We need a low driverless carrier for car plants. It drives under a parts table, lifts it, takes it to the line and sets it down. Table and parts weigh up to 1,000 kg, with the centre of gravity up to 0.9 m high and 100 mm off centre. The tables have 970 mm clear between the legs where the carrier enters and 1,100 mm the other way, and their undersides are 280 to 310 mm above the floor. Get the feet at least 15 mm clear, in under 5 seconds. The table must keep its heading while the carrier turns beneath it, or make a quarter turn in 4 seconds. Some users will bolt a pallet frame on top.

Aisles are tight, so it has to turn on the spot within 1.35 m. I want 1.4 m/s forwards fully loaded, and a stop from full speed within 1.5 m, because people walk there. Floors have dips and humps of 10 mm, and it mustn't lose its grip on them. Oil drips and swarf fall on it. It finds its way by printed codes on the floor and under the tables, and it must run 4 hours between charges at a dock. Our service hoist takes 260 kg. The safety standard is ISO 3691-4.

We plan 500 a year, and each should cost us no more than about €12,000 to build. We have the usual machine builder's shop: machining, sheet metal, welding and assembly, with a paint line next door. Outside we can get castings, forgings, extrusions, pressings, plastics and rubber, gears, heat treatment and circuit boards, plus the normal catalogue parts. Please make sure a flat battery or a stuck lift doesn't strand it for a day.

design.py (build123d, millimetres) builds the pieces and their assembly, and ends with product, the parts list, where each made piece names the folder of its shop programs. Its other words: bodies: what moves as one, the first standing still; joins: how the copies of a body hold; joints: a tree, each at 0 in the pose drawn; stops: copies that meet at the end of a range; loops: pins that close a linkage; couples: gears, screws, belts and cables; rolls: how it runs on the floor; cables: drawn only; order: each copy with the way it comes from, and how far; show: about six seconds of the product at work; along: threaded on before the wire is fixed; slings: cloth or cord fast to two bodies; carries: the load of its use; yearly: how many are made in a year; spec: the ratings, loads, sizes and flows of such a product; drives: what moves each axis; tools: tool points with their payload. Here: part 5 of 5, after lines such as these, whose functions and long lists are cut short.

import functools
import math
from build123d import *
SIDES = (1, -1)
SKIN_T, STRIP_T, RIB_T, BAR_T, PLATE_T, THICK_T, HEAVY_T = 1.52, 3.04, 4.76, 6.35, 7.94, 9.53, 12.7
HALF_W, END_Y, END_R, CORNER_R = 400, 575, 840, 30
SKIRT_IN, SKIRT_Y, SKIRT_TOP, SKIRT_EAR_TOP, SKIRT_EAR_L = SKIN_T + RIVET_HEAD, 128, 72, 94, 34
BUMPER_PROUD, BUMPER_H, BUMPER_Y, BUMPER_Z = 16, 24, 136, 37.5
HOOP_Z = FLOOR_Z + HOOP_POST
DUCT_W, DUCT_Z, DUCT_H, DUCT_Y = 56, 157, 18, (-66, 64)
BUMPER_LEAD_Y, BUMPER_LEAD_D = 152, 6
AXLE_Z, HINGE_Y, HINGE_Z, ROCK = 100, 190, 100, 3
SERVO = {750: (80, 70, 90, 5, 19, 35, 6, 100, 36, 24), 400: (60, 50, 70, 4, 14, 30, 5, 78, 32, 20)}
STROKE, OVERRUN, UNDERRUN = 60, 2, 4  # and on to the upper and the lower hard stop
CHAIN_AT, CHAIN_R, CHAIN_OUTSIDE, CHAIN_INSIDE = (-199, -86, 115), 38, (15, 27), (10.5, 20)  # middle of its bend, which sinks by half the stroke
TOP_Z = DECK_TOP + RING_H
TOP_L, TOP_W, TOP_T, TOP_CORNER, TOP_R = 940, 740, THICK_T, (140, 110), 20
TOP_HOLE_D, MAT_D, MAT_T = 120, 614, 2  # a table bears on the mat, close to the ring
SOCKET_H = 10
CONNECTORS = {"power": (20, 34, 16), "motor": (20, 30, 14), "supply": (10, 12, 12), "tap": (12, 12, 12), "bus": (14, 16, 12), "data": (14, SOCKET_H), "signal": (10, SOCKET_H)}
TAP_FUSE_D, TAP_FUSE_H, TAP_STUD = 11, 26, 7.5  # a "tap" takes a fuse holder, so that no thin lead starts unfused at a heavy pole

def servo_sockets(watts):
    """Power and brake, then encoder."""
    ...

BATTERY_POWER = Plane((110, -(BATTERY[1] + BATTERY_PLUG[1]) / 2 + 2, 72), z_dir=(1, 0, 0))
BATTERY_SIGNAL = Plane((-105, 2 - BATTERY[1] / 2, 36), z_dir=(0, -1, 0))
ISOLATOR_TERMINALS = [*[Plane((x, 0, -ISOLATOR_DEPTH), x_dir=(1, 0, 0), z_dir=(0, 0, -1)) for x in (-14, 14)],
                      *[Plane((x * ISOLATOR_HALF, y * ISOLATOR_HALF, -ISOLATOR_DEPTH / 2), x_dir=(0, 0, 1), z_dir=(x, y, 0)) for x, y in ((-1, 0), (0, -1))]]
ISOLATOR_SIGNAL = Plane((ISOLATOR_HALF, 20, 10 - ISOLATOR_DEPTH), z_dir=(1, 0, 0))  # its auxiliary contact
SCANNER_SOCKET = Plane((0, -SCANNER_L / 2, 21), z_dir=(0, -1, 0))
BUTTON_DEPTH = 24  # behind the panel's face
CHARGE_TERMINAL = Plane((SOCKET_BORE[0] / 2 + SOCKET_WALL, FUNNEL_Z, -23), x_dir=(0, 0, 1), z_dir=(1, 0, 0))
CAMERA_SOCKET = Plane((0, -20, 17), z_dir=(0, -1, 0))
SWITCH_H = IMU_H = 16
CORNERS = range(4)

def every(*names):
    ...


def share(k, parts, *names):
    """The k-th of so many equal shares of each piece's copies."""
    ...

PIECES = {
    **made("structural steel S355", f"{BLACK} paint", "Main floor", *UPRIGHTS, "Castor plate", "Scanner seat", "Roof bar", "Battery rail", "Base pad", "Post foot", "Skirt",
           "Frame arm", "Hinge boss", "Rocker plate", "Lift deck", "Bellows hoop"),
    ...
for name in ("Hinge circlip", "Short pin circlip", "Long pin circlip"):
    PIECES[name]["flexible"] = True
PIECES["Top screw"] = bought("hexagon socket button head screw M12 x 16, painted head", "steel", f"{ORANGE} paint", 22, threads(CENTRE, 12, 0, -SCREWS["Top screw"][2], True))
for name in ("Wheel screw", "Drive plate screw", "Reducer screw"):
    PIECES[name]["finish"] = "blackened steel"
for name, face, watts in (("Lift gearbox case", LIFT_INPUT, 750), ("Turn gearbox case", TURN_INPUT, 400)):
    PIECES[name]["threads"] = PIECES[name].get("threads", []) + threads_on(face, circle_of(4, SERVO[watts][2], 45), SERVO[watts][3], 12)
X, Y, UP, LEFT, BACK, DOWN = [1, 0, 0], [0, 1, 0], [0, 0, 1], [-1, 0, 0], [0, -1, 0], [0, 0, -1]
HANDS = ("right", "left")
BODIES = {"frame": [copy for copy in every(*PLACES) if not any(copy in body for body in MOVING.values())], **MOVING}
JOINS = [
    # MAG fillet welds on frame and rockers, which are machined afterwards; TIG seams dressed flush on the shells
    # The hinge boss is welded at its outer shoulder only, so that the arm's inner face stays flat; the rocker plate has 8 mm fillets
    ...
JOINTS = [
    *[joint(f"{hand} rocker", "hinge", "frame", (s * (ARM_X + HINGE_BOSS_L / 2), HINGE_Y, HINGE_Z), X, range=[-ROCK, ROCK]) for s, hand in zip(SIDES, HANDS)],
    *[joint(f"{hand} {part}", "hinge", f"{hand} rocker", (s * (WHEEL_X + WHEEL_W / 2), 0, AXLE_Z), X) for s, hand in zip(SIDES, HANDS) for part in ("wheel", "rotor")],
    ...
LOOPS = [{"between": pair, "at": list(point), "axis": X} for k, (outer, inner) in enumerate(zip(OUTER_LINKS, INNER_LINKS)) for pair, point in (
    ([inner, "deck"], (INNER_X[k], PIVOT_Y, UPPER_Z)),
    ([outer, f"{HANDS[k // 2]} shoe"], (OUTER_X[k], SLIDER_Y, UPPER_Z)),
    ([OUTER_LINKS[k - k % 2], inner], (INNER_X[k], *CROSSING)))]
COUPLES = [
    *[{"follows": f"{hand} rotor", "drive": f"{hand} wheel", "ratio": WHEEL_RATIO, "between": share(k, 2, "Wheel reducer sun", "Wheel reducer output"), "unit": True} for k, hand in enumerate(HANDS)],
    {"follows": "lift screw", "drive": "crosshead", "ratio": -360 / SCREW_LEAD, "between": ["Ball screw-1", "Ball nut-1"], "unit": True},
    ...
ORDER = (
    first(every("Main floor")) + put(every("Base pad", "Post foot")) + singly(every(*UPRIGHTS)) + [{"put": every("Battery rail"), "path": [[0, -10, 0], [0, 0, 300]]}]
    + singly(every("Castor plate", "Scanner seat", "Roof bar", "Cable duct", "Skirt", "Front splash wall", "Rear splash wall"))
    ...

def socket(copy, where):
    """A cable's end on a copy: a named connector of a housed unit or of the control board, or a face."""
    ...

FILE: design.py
def cable(kind, start, end, *corners):
    """From socket to socket through its corners, each bent to the same radius, or to the chain's."""
    (d, colour), ends = kind, [socket(*start), socket(*end)]
    bodies = {body for body, _ in ends}
    points = [ends[0][1].position, *map(Vector, corners), ends[1][1].position]
    run = [(points[0], (points[1] - points[0]).normalized())]
    for before, corner, after in zip(points, points[1:], points[2:]):
        into, out = (corner - before).normalized(), (after - corner).normalized()
        angle = into.get_angle(out)
        radius = CHAIN_R - 1 if "deck" in bodies and corner.Z < CHAIN_AT[2] else BEND * d
        reach, steps = radius * math.tan(math.radians(angle / 2)), math.ceil(angle / 46)
        arc = Edge.make_tangent_arc(corner - into * reach, into, corner + out * reach)
        run += [(arc @ (k / steps), arc % (k / steps)) for k in range(steps + 1)]
    run.append((points[-1], (points[-1] - points[-2]).normalized()))

    def carrier(p):
        if len(bodies) == 1:
            return ends[0][0]
        if "deck" in bodies and p.Z > HOOP_Z and p.X > CHAIN_AT[0]:
            return "deck"
        return ends[0][0] if "rocker" in ends[0][0] and p.Y > 0 and p.Z < DUCT_Z - 20 else "frame"

    return {"d": d, "finish": f"{colour} rubber", "through": [[carrier(p), [round(v, 2) for v in p], [round(v, 4) for v in way]] for p, way in run]}


def through_chain(lane, enters, leaves):
    """Down the chain's moving run, round its bend, and up its fixed run."""
    x, y, z = CHAIN_AT
    return [(x + s * CHAIN_R, y + lane, height) for s, height in ((1, enters), (1, z - CHAIN_R), (-1, z - CHAIN_R), (-1, leaves))]


BEND = 3.5  # diameters
# Flat twins of 16 and 10 mm2, motor cables 4 x 2.5 and 4 x 1.5 with a brake pair, and screened or plain signal leads
MAIN, LINK, MOTOR, SMALL_MOTOR = (8, "#b3201a"), (7, "#b3201a"), (9, "#e8731a"), (7, "#e8731a")
ENCODER, BUS, DATA, SUPPLY, SAFETY, LEAD, COAX = (5, "#2f8f3f"), (5, "#6a3fa0"), (5, "#1f5fd0"), (5, "#55585c"), (4, "#e8c21a"), (3, "#222222"), (2, "#222222")
POWER_PLUG, ENCODER_PLUG = ({watts: servo_sockets(watts)[k].offset(SOCKET_H) for watts in SERVO} for k in (0, 1))
CAMERA_PLUG, SCANNER_PLUG, BATTERY_BUS, IMU_PLUG = (plane.offset(SOCKET_H) for plane in (CAMERA_SOCKET, SCANNER_SOCKET, BATTERY_SIGNAL, Plane.XY.offset(IMU_H)))
SWITCH_IN, SWITCH_OUT, CHARGER_IN, CHARGER_OUT, CHARGE_OUT = (plane.offset(CONNECTORS["power"][-1]) for plane in (*ISOLATOR_TERMINALS, CHARGE_TERMINAL))
SWITCH_AUXILIARY, FUSE_TOP = ISOLATOR_SIGNAL.offset(SOCKET_H), Plane.XY.offset(TAP_FUSE_H)
BUTTON_BACK = Plane((0, 0, -BUTTON_DEPTH), z_dir=DOWN)
BUTTON_BELOW, BUTTON_BESIDE = Plane((0, -7, 3 - BUTTON_DEPTH), z_dir=BACK), Plane((5, 0, 3 - BUTTON_DEPTH), z_dir=X)  # angled plugs, clear of the rockers
LIGHT_BACK = Plane((0, 0, 0), z_dir=DOWN)
ANTENNA_FEED = Plane((0, 0, -4), z_dir=DOWN)
SENSOR_END = Plane((0, 14, SWITCH_H - 4), z_dir=Y)
SPEAKER_BACK = Plane.XY.offset(28)
ZERO_BACK = Plane((0, 0, -14), z_dir=DOWN)
BUMPER_BACK = Plane((HALF_W - SKIRT_IN + STRIP_T + 3, BUMPER_LEAD_Y, 0), z_dir=LEFT)

# Supply rails
#   48 V, 100 A at peak: battery with its own fuse, 120 A plug, lockable isolator, fuse block.
#   48 V drives, 51 A, and 100 A at peak by the drives' limits: slow 63 A fuse, Contactor-2, then Servo drive-1 and -3 on the right, and
#     Servo drive-2, -4 and the brake chopper on the left. The precharge relay bridges the contactor through 22 ohm (2.5 A) for a second before it closes.
#     Above 57 V the chopper takes what a full or parted battery can't: 1.5 kJ from a stop, 0.6 kJ from lowering the load.
#   48 V charging, 40 A: charging socket, the isolator's other two poles, charge diode, Contactor-1, 50 A fuse, battery. The diode keeps the battery off the
#     blades even if the contactor welds. The safety controller closes Contactor-1 only at standstill, when the charger has confirmed docking by radio;
#     a stop button or the isolator's auxiliary contact opens it, and the carrier doesn't drive until its mirror contact shows it open.
#   48 V taps, 10 A: the lead to the diode module and both leads of the precharge relay each start at a fuse on the contactor's pole.
#   24 V, 10 A: the diode module feeds the converter from the 10 A fuse or from the charger's side of Contactor-1, so a charger starts the controls of a
#     carrier whose battery is flat; they close Contactor-1, and the charging voltage wakes the battery. Both feeds lie behind the isolator. The converter feeds
#     the safety controller (with scanner, coils, drive logic and brakes, 3.7 A), the release battery's charger (0.1 A) and the control board
#     (3 A fuse; with computer, cameras, radio, lights and sounder, 1.6 A).
#   24 V brake release, 1 A for 45 minutes: the release battery (2 A fuse), which needs neither the main battery nor the controls.
#   24 V standby, 20 mA: from the battery's protection board, also while it sleeps. The power button joins it to the wake input, and the battery
#     switches on and stays on. The control board reads the same line: after a long press it shuts down and sends the battery to sleep over CAN.
#   3.3 V, 0.5 A: converter on the control board. 5 V, 0.5 A: from the computer to the inertial sensor.
# Axes: a MOTOR cable carries phases and brake, an ENCODER cable the feedback; a drive gives 25 A, and 60 A at peak.
#   Right wheel: Servo drive-1. Left wheel: Servo drive-2. Lift: Servo drive-3, with both lift switches on its limit inputs. Turntable: Servo drive-4, with the zero switch.
# Stopping: the four stop buttons, both bumper edges, the scanner, the reset button and both wheels' encoders are inputs of the safety controller,
#   which picks the scanner's field by the speed. Every stop is a safe stop 1, ordered through the BUS cables: the motors brake on a watched ramp
#   of 1.2 m/s2, and only at standstill is the torque taken off and do the holding brakes close. After a button or bumper stop, or at once if the
#   ramp is missed, Contactor-2 opens too; each contactor's SAFETY cable has two cores for its coil and two for its mirror contact. Backward, where the
#   scanner doesn't look, the speed is held to 0.1 m/s. The computer compares the encoders with the inertial sensor and the floor's codes, and slows where the wheels slip.
# Pushing by hand: with both service buttons latched in, the release relay puts the release battery on both wheel drives' forced release inputs, which lead
#   straight to the brakes. Its monitor contact keeps the torque off until both buttons are out again and reset is pressed.
# Control board: inputs for the power and start buttons; outputs for four lights and the sounder;
#   CAN to computer, safety controller and battery. Computer: cameras, inertial sensor, radio. There is no fan: the floor is the heat sink.
#   The board's sockets, by JST series and pins: supply VH 2, computer VH 4, lights and sounder XH 2, bus XH 3, power button XH 4, battery XH 5, start button PH 3.
# Cable ties hold the harness at the holes in ducts, shelf, ribs and bulkhead; they are not drawn
CABLES = [
    # Power
    cable(MAIN, ("Battery-1", BATTERY_POWER), ("Isolator body-1", SWITCH_IN), (165, -472, 152), (274, -362, 164)),
    cable(MAIN, ("Isolator body-1", SWITCH_OUT), ("Fuse block-1", "battery"), (241, -329, 159), (168, -287, 98)),
    cable(MAIN, ("Fuse block-1", "drives"), ("Contactor-2", "in"), (168, -269, 138), (266, -319, 120)),
    cable(LINK, ("Charging socket-1", CHARGE_OUT), ("Isolator body-1", CHARGER_IN), (185, -516, 130), (290, -470, 160), (347, -420, 165)),
    cable(LINK, ("Isolator body-1", CHARGER_OUT), ("Charge diode-1", "in")),
    cable(LINK, ("Charge diode-1", "out"), ("Contactor-1", "in"), (347, -373, 88), (312, -382, 142), (216, -324, 136)),
    cable(LINK, ("Contactor-1", "out"), ("Fuse block-1", "charge"), (216, -298, 126), (170, -243, 122)),
    cable(LINK, ("Contactor-2", "out"), ("Servo drive-1", "in"), (271, -300, 160), (346, -286, 163)),
    cable(LINK, ("Contactor-2", "out 2"), ("Servo drive-2", "in"), (263, -280, 128), (248, -348, 133), (168, -348, 60), (-282, -348, 60), (-282, -348, 166),
          (-346, -284, 166)),
    cable(LINK, ("Servo drive-1", "out"), ("Servo drive-3", "in"), (345, -260, 186), (277, -123, 173), (285, 117, 176), (262, 203, 170)),
    cable(LINK, ("Servo drive-2", "out"), ("Servo drive-4", "in"), (-345, -263, 173), (-264, -321, 158)),
    cable(LINK, ("Servo drive-4", "out"), ("Brake chopper-1", "in"), (-260, -294, 179), (-296, -162, 182), (-288, -124, 165), (-288, 118, 164), (-259, 212, 114)),
    # Precharge, 24 V and coils
    cable(SUPPLY, ("Tap fuse-2", FUSE_TOP), ("Precharge relay-1", "in"), (279, -256, 148), (225, -203, 144)),
    cable(SUPPLY, ("Tap fuse-3", FUSE_TOP), ("Precharge relay-1", "out"), (253, -256, 138), (243, -203, 132)),
    cable(SUPPLY, ("Tap fuse-1", FUSE_TOP), ("Diode module-1", "charger"), (231, -256, 150), (235, -342, 119), (174, -342, 57), (-201, -342, 57), (-199, -318, 92),
          (-162, -318, 96)),
    cable(SUPPLY, ("Fuse block-1", "logic"), ("Diode module-1", "battery"), (169, -216, 99), (146, -294, 86), (146, -336, 58), (-162, -336, 58), (-162, -336, 100),
          (-162, -300, 100)),
    cable(SUPPLY, ("Diode module-1", "out"), ("Converter-1", "in"), (-163, -285, 101), (-203, -318, 97)),
    cable(SUPPLY, ("Converter-1", "out"), ("Safety controller-1", "supply"), (-204, -274, 95), (-269, -134, 160), (-262, 187, 167), (-142, 174, 140), (142, 174, 140),
          (171, 205, 131)),
    cable(SUPPLY, ("Converter-1", "out 2"), ("Control board-1", "supply"), (-198, -254, 144), (-270, -157, 174), (-278, 198, 171), (-142, 194, 140), (52, 194, 140),
          (52, 218, 130), (52, 263, 130), (51, 397, 93)),
    cable(SUPPLY, ("Control board-1", "computer"), ("Navigation computer-1", "supply"), (26, 403, 111), (-46, 436, 109)),
    cable(SAFETY, ("Safety controller-1", "contactor"), ("Contactor-2", "coil and mirror"), (205, 206, 176), (263, 152, 165), (269, -99, 162), (268, -257, 118)),
    cable(SAFETY, ("Safety controller-1", "precharge"), ("Precharge relay-1", "coil"), (200, 228, 136), (259, 155, 161), (262, -108, 162), (262, -200, 95)),
    cable(SAFETY, ("Safety controller-1", "charge"), ("Contactor-1", "coil and mirror"), (180, 224, 149), (265, 178, 169), (265, -159, 168), (216, -256, 160)),
    cable(SAFETY, ("Isolator body-1", SWITCH_AUXILIARY), ("Safety controller-1", "isolator"), (330, -270, 183), (270, -154, 167), (270, 150, 177), (180, 242, 154)),
    # Brake release
    cable(SUPPLY, ("Converter-1", "out 3"), ("Release battery-1", "in"), (-204, -298, 120), (-236, -352, 140), (-340, -363, 140)),
    cable(SUPPLY, ("Release battery-1", "out"), ("Release relay-1", "supply"), (-340, -341, 125), (-320, -283, 129), (-323, -169, 158), (-271, -130, 168),
          (-268, 193, 168), (-142, 180, 140), (66, 180, 140), (66, 207, 130), (66, 262, 130), (94, 314, 106)),
    cable(LEAD, ("Service button-1", BUTTON_BESIDE), ("Release relay-1", "button 1"), (230, 525, 87), (117, 547, 61), (118, 400, 60), (98, 372, 101), (94, 336, 97)),
    cable(LEAD, ("Service button-2", BUTTON_BESIDE), ("Release relay-1", "button 2"), (-289, 462, 96), (-299, 486, 66), (-225, 537, 77), (-140, 552, 50), (4, 540, 40),
          (4, 385, 40), (78, 375, 90), (76, 336, 100)),
    cable(LEAD, ("Servo drive-1", "release"), ("Release relay-1", "right"), (341, -169, 161), (283, -126, 172), (289, 153, 169), (157, 253, 130), (112, 314, 100)),
    cable(LEAD, ("Servo drive-2", "release"), ("Release relay-1", "left"), (-351, -174, 166), (-275, -177, 179), (-258, 196, 174), (-142, 185, 139), (61, 185, 139),
          (61, 236, 130), (61, 254, 130), (73, 316, 105)),
    cable(SAFETY, ("Release relay-1", "monitor"), ("Safety controller-1", "release"), (112, 336, 108), (173, 325, 112)),
    # Motors, brakes and encoders
    cable(MOTOR, ("Wheel motor stator-1", POWER_PLUG[750]), ("Servo drive-1", "motor"), (231, 96, 100), (246, 96, 164), (255, -130, 177), (344, -235, 164)),
    cable(ENCODER, ("Wheel motor encoder-1", ENCODER_PLUG[750]), ("Servo drive-1", "encoder"), (169, 112, 100), (254, 112, 162), (257, -144, 162), (352, -214, 164)),
    cable(MOTOR, ("Wheel motor stator-2", POWER_PLUG[750]), ("Servo drive-2", "motor"), (-232, 95, 100), (-248, 82, 168), (-249, -132, 167), (-344, -234, 165)),
    cable(ENCODER, ("Wheel motor encoder-2", ENCODER_PLUG[750]), ("Servo drive-2", "encoder"), (-169, 112, 100), (-254, 112, 162), (-256, -127, 164), (-333, -213, 162)),
    cable(MOTOR, ("Lift motor stator-1", POWER_PLUG[750]), ("Servo drive-3", "motor"), (-172, 298, 171), (216, 300, 168), (262, 256, 176)),
    cable(ENCODER, ("Lift motor encoder-1", ENCODER_PLUG[750]), ("Servo drive-3", "encoder"), (-229, 300, 178), (-199, 308, 178), (242, 305, 158), (274, 280, 150)),
    cable(SMALL_MOTOR, ("Turn motor stator-1", POWER_PLUG[400]), ("Servo drive-4", "motor"), (-29, 156, 240), (-161, 156, 240), *through_chain(6, 240, 175),
          (-252, -135, 176), (-262, -270, 174)),
    cable(ENCODER, ("Turn motor encoder-1", ENCODER_PLUG[400]), ("Servo drive-4", "encoder"), (-85, 165, 240), (-168, 165, 240), (-168, -2, 240),
          *through_chain(-1, 256, 157), (-250, -145, 162), (-257, -246, 159)),
    cable(LEAD, ("Zero switch-1", ZERO_BACK), ("Servo drive-4", "high"), (-178, -20, 246), (-178, -84, 246), *through_chain(-7, 246, 152), (-249, -135, 154),
          (-253, -214, 150)),
    cable(LEAD, ("Limit switch-1", SENSOR_END), ("Servo drive-3", "high"), (123, 270, 60), (156, 319, 67), (157, 310, 125), (273, 314, 150)),
    cable(LEAD, ("Limit switch-2", SENSOR_END), ("Servo drive-3", "low"), (123, 64, 57), (133, 96, 55), (133, 262, 55), (135, 301, 54), (128, 346, 120), (273, 325, 149)),
    # CAN, with 24 V and the safe stop to the drives
    cable(BUS, ("Safety controller-1", "wheels"), ("Servo drive-1", "bus in"), (174, 286, 112), (197, 262, 103), (273, 136, 165), (275, -118, 162), (336, -211, 156)),
    cable(BUS, ("Servo drive-1", "bus out"), ("Servo drive-2", "bus in"), (338, -198, 160), (290, -137, 153), (290, -107, 123), (-287, -106, 121), (-288, -181, 156),
          (-350, -213, 156)),
    cable(BUS, ("Servo drive-2", "bus out"), ("Servo drive-4", "bus in"), (-352, -200, 180), (-271, -249, 157)),
    cable(BUS, ("Safety controller-1", "lift"), ("Servo drive-3", "bus in"), (177, 265, 147), (253, 278, 149)),
    cable(BUS, ("Control board-1", "bus"), ("Safety controller-1", "board"), (70, 398, 106), (172, 308, 105)),
    cable(BUS, ("Control board-1", "battery"), ("Battery-1", BATTERY_BUS), (87, 397, 99), (65, 349, 98), (-290, 351, 80), (-290, 277, 121), (-291, 117, 133),
          (-272, 66, 162), (-274, -140, 162), (-294, -160, 162), (-292, -182, 130), (-286, -495, 134), (-141, -506, 131), (-106, -495, 110)),
    # Safety inputs
    cable(ENCODER, ("Servo drive-1", "speed"), ("Safety controller-1", "speed 1"), (356, -196, 162), (281, -119, 163), (280, 119, 163), (195, 252, 107)),
    cable(ENCODER, ("Servo drive-2", "speed"), ("Safety controller-1", "speed 2"), (-334, -196, 174), (-298, -196, 173), (-279, -174, 150), (-280, -110, 162),
          (-282, 116, 162), (-258, 176, 134), (-212, 176, 112), (-142, 160, 140), (164, 154, 140), (204, 272, 148)),
    cable(DATA, ("Scanner head-1", SCANNER_PLUG), ("Safety controller-1", "scanner"), (0, 414, 172), (194, 297, 99)),
    cable(SAFETY, ("Stop button body-1", BUTTON_BELOW), ("Safety controller-1", "stop 1"), (334, 404, 40), (290, 366, 35), (226, 364, 99), (218, 296, 104)),
    cable(SAFETY, ("Stop button body-2", BUTTON_BELOW), ("Safety controller-1", "stop 2"), (-340, 406, 68), (-290, 406, 68), (-291, 366, 99), (-288, 343, 88),
          (157, 352, 76), (156, 320, 104), (194, 320, 104)),
    cable(SAFETY, ("Stop button body-3", BUTTON_BACK), ("Safety controller-1", "stop 3"), (-306, -372, 97), (-306, -132, 141), (-279, -137, 173), (-272, 182, 162),
          (-142, 165, 140), (146, 165, 140), (214, 209, 117)),
    cable(SAFETY, ("Stop button body-4", BUTTON_BACK), ("Safety controller-1", "stop 4"), (306, -372, 96), (306, -174, 96), (306, -174, 168), (282, -150, 168),
          (282, 140, 168), (248, 187, 152), (223, 232, 136)),
    cable(LEAD, ("Bumper edge-1", BUMPER_BACK), ("Safety controller-1", "bumper 1"), (306, 152, 38), (306, 364, 38), (235, 365, 111), (218, 279, 110)),
    cable(LEAD, ("Bumper edge-2", BUMPER_BACK), ("Safety controller-1", "bumper 2"), (-354, -149, 45), (-296, -139, 186), (-292, -120, 169), (-286, 73, 175),
          (-287, 193, 161), (-142, 169, 139), (147, 169, 142), (217, 256, 125)),
    cable(LEAD, ("Reset button-1", BUTTON_BELOW), ("Safety controller-1", "reset"), (311, 433, 74), (216, 320, 112)),
    # Navigation and radio
    cable(DATA, ("Camera-1", CAMERA_PLUG), ("Navigation computer-1", "camera 1"), (30, -30, 158), (22, -56, 153), (-32, -46, 155), (-32, 12, 155), (-26, 58, 140),
          (-26, 132, 140), (-30, 156, 146), (-52, 201, 147), (-53, 220, 130), (-53, 340, 130), (-64, 435, 124)),
    cable(DATA, ("Camera-2", CAMERA_PLUG), ("Navigation computer-1", "camera 2"), (0, -60, 118), (-33, -60, 165), (-36, 16, 161), (-32, 58, 140), (-32, 132, 140),
          (-37, 156, 146), (-58, 198, 146), (-59, 220, 130), (-59, 340, 130), (-69, 457, 130)),
    cable(LEAD, ("Inertial sensor-1", IMU_PLUG), ("Navigation computer-1", "sensor"), (0, -67, 92), (-43, -58, 143), (-40, 43, 163), (-38, 62, 139), (-38, 132, 139),
          (-43, 156, 145), (-65, 197, 148), (-65, 220, 130), (-65, 331, 130), (-57, 468, 147)),
    cable(DATA, ("Radio-1", "data"), ("Navigation computer-1", "radio"), (-172, -150, 83), (-229, -110, 125), (-263, -110, 162), (-255, 169, 175), (-80, 282, 162),
          (-70, 476, 129)),
    cable(COAX, ("Antenna-1", ANTENNA_FEED), ("Radio-1", "antenna 1"), (40, -347, 203), (-150, -331, 179), (-172, -194, 96)),
    cable(COAX, ("Antenna-2", ANTENNA_FEED), ("Radio-1", "antenna 2"), (-42, -344, 186), (-144, -326, 180), (-172, -174, 77)),
    # Buttons, lights and sounder
    cable(LEAD, ("Power button-1", BUTTON_BACK), ("Control board-1", "power"), (0, -523, 176), (178, -516, 135), (294, -402, 134), (296, -139, 134), (260, -136, 165),
          (258, 140, 169), (186, 265, 104), (19, 448, 103)),
    cable(LEAD, ("Start button-1", BUTTON_BELOW), ("Control board-1", "start"), (297, 452, 78), (256, 529, 75), (86, 559, 71), (20, 468, 73)),
    cable(LEAD, ("Light board-1", LIGHT_BACK), ("Control board-1", "light 1"), (334, 458, 66), (238, 531, 71), (139, 548, 69), (102, 484, 70)),
    cable(LEAD, ("Light board-2", LIGHT_BACK), ("Control board-1", "light 2"), (-332, 455, 66), (-273, 518, 44), (-146, 547, 36), (102, 547, 36), (102, 512, 72),
          (102, 468, 72)),
    cable(LEAD, ("Light board-3", LIGHT_BACK), ("Control board-1", "light 3"), (-306, -426, 69), (-307, -152, 125), (-280, -126, 167), (-281, 196, 166), (-142, 189, 139),
          (57, 189, 139), (57, 220, 130), (57, 263, 130), (103, 444, 75)),
    cable(LEAD, ("Light board-4", LIGHT_BACK), ("Control board-1", "light 4"), (305, -428, 72), (318, -156, 117), (275, -136, 168), (276, 142, 169), (271, 145, 147),
          (210, 218, 116), (124, 355, 99), (104, 435, 63)),
    cable(LEAD, ("Speaker-1", SPEAKER_BACK), ("Control board-1", "speaker"), (-350, 340, 74), (-328, 362, 74), (-329, 360, 48), (-153, 372, 78), (-151, 424, 137),
          (102, 409, 63)),
]

product = {
    "name": "Under-ride lifting carrier, 1000 kg",
    "yearly": 500,
    "pieces": PIECES,
    "bodies": BODIES,
    "joins": JOINS,
    "joints": JOINTS,
    "loops": LOOPS,
    "couples": COUPLES,
    "stops": [*[{"joint": f"{hand} rocker", "at": s * ROCK, "between": share(k, 2, "Rocker stop pin", "Side rib")} for k, hand in enumerate(HANDS) for s in SIDES],
              {"joint": "lift", "at": OVERRUN, "between": ["Crosshead-1", "Anchor block-1"]},
              {"joint": "lift", "at": -STROKE - UNDERRUN, "between": ["Guide bush-1", "Post foot-1"]}],
    "slings": [["Bellows-1", "frame", "deck"]],
    "rolls": {"along": Y, "wheels": [[f"{hand} wheel", f"Tyre-{k + 1}"] for k, hand in enumerate(HANDS)] + [[f"castor wheel {k + 1}", f"Castor wheels-{k + 1}"] for k in CORNERS]},
    "drives": [
        # 2.4 N m x 20 x 0.9; the peak is for climbing sills, where at full load it asks the floor for a friction of 0.54. Braking is held to 80 N m, so that no load tips
        *[{"joint": f"{hand} wheel", "by": share(k, 2, "Wheel motor stator", "Wheel motor rotor"), "rated": 43, "peak": 129, "speed": 900, "brake": True} for k, hand in enumerate(HANDS)],
        # 2.4 N m x 25 x 0.9 on a 10 mm lead gives 30 kN of thrust; with the links at 28 degrees, 13 kN of lift takes 26 kN. The peak, 40 kN on the screw, is the drive's current limit
        # The speed falls from 38 to 15 mm/s over the stroke; this is its mean with the ramps
        {"joint": "lift", "by": every("Lift motor stator", "Lift motor rotor"), "rated": 13000, "peak": 20000, "speed": 20, "brake": True},
        # 1.27 N m x 40 x 8, less losses; the drive's current limit holds the peak to 62.5 N m and 2.2 kN at the gearbox
        {"joint": "turntable", "by": every("Turn motor stator", "Turn motor rotor"), "rated": 300, "peak": 500, "speed": 56, "brake": True},
    ],
    "tools": [{"on": "Top plate-1", "at": [0, 0, TOP_Z + TOP_T + MAT_T], "payload_kg": 1000}],
    "carries": [{"on": ["Top plate-1"], "newtons": 9810}],
    "cables": CABLES,
    "order": ORDER,
    "show": [{"move": {"turntable": 90}, "seconds": 1}, {"move": {"lift": -STROKE}, "seconds": 1}, {"move": {"roll": 500}, "seconds": 1.2}, {"move": {"lift": 0}, "seconds": 1.2},
             {"move": {"turntable": 180}, "seconds": 1}, {"move": {"roll": 1000}, "seconds": 1.2}],
    "spec": {"size": [TOP_L, 2 * (END_Y + BUMPER_PROUD), 268 + STROKE], "grams": 200000, "volts": 48},
}
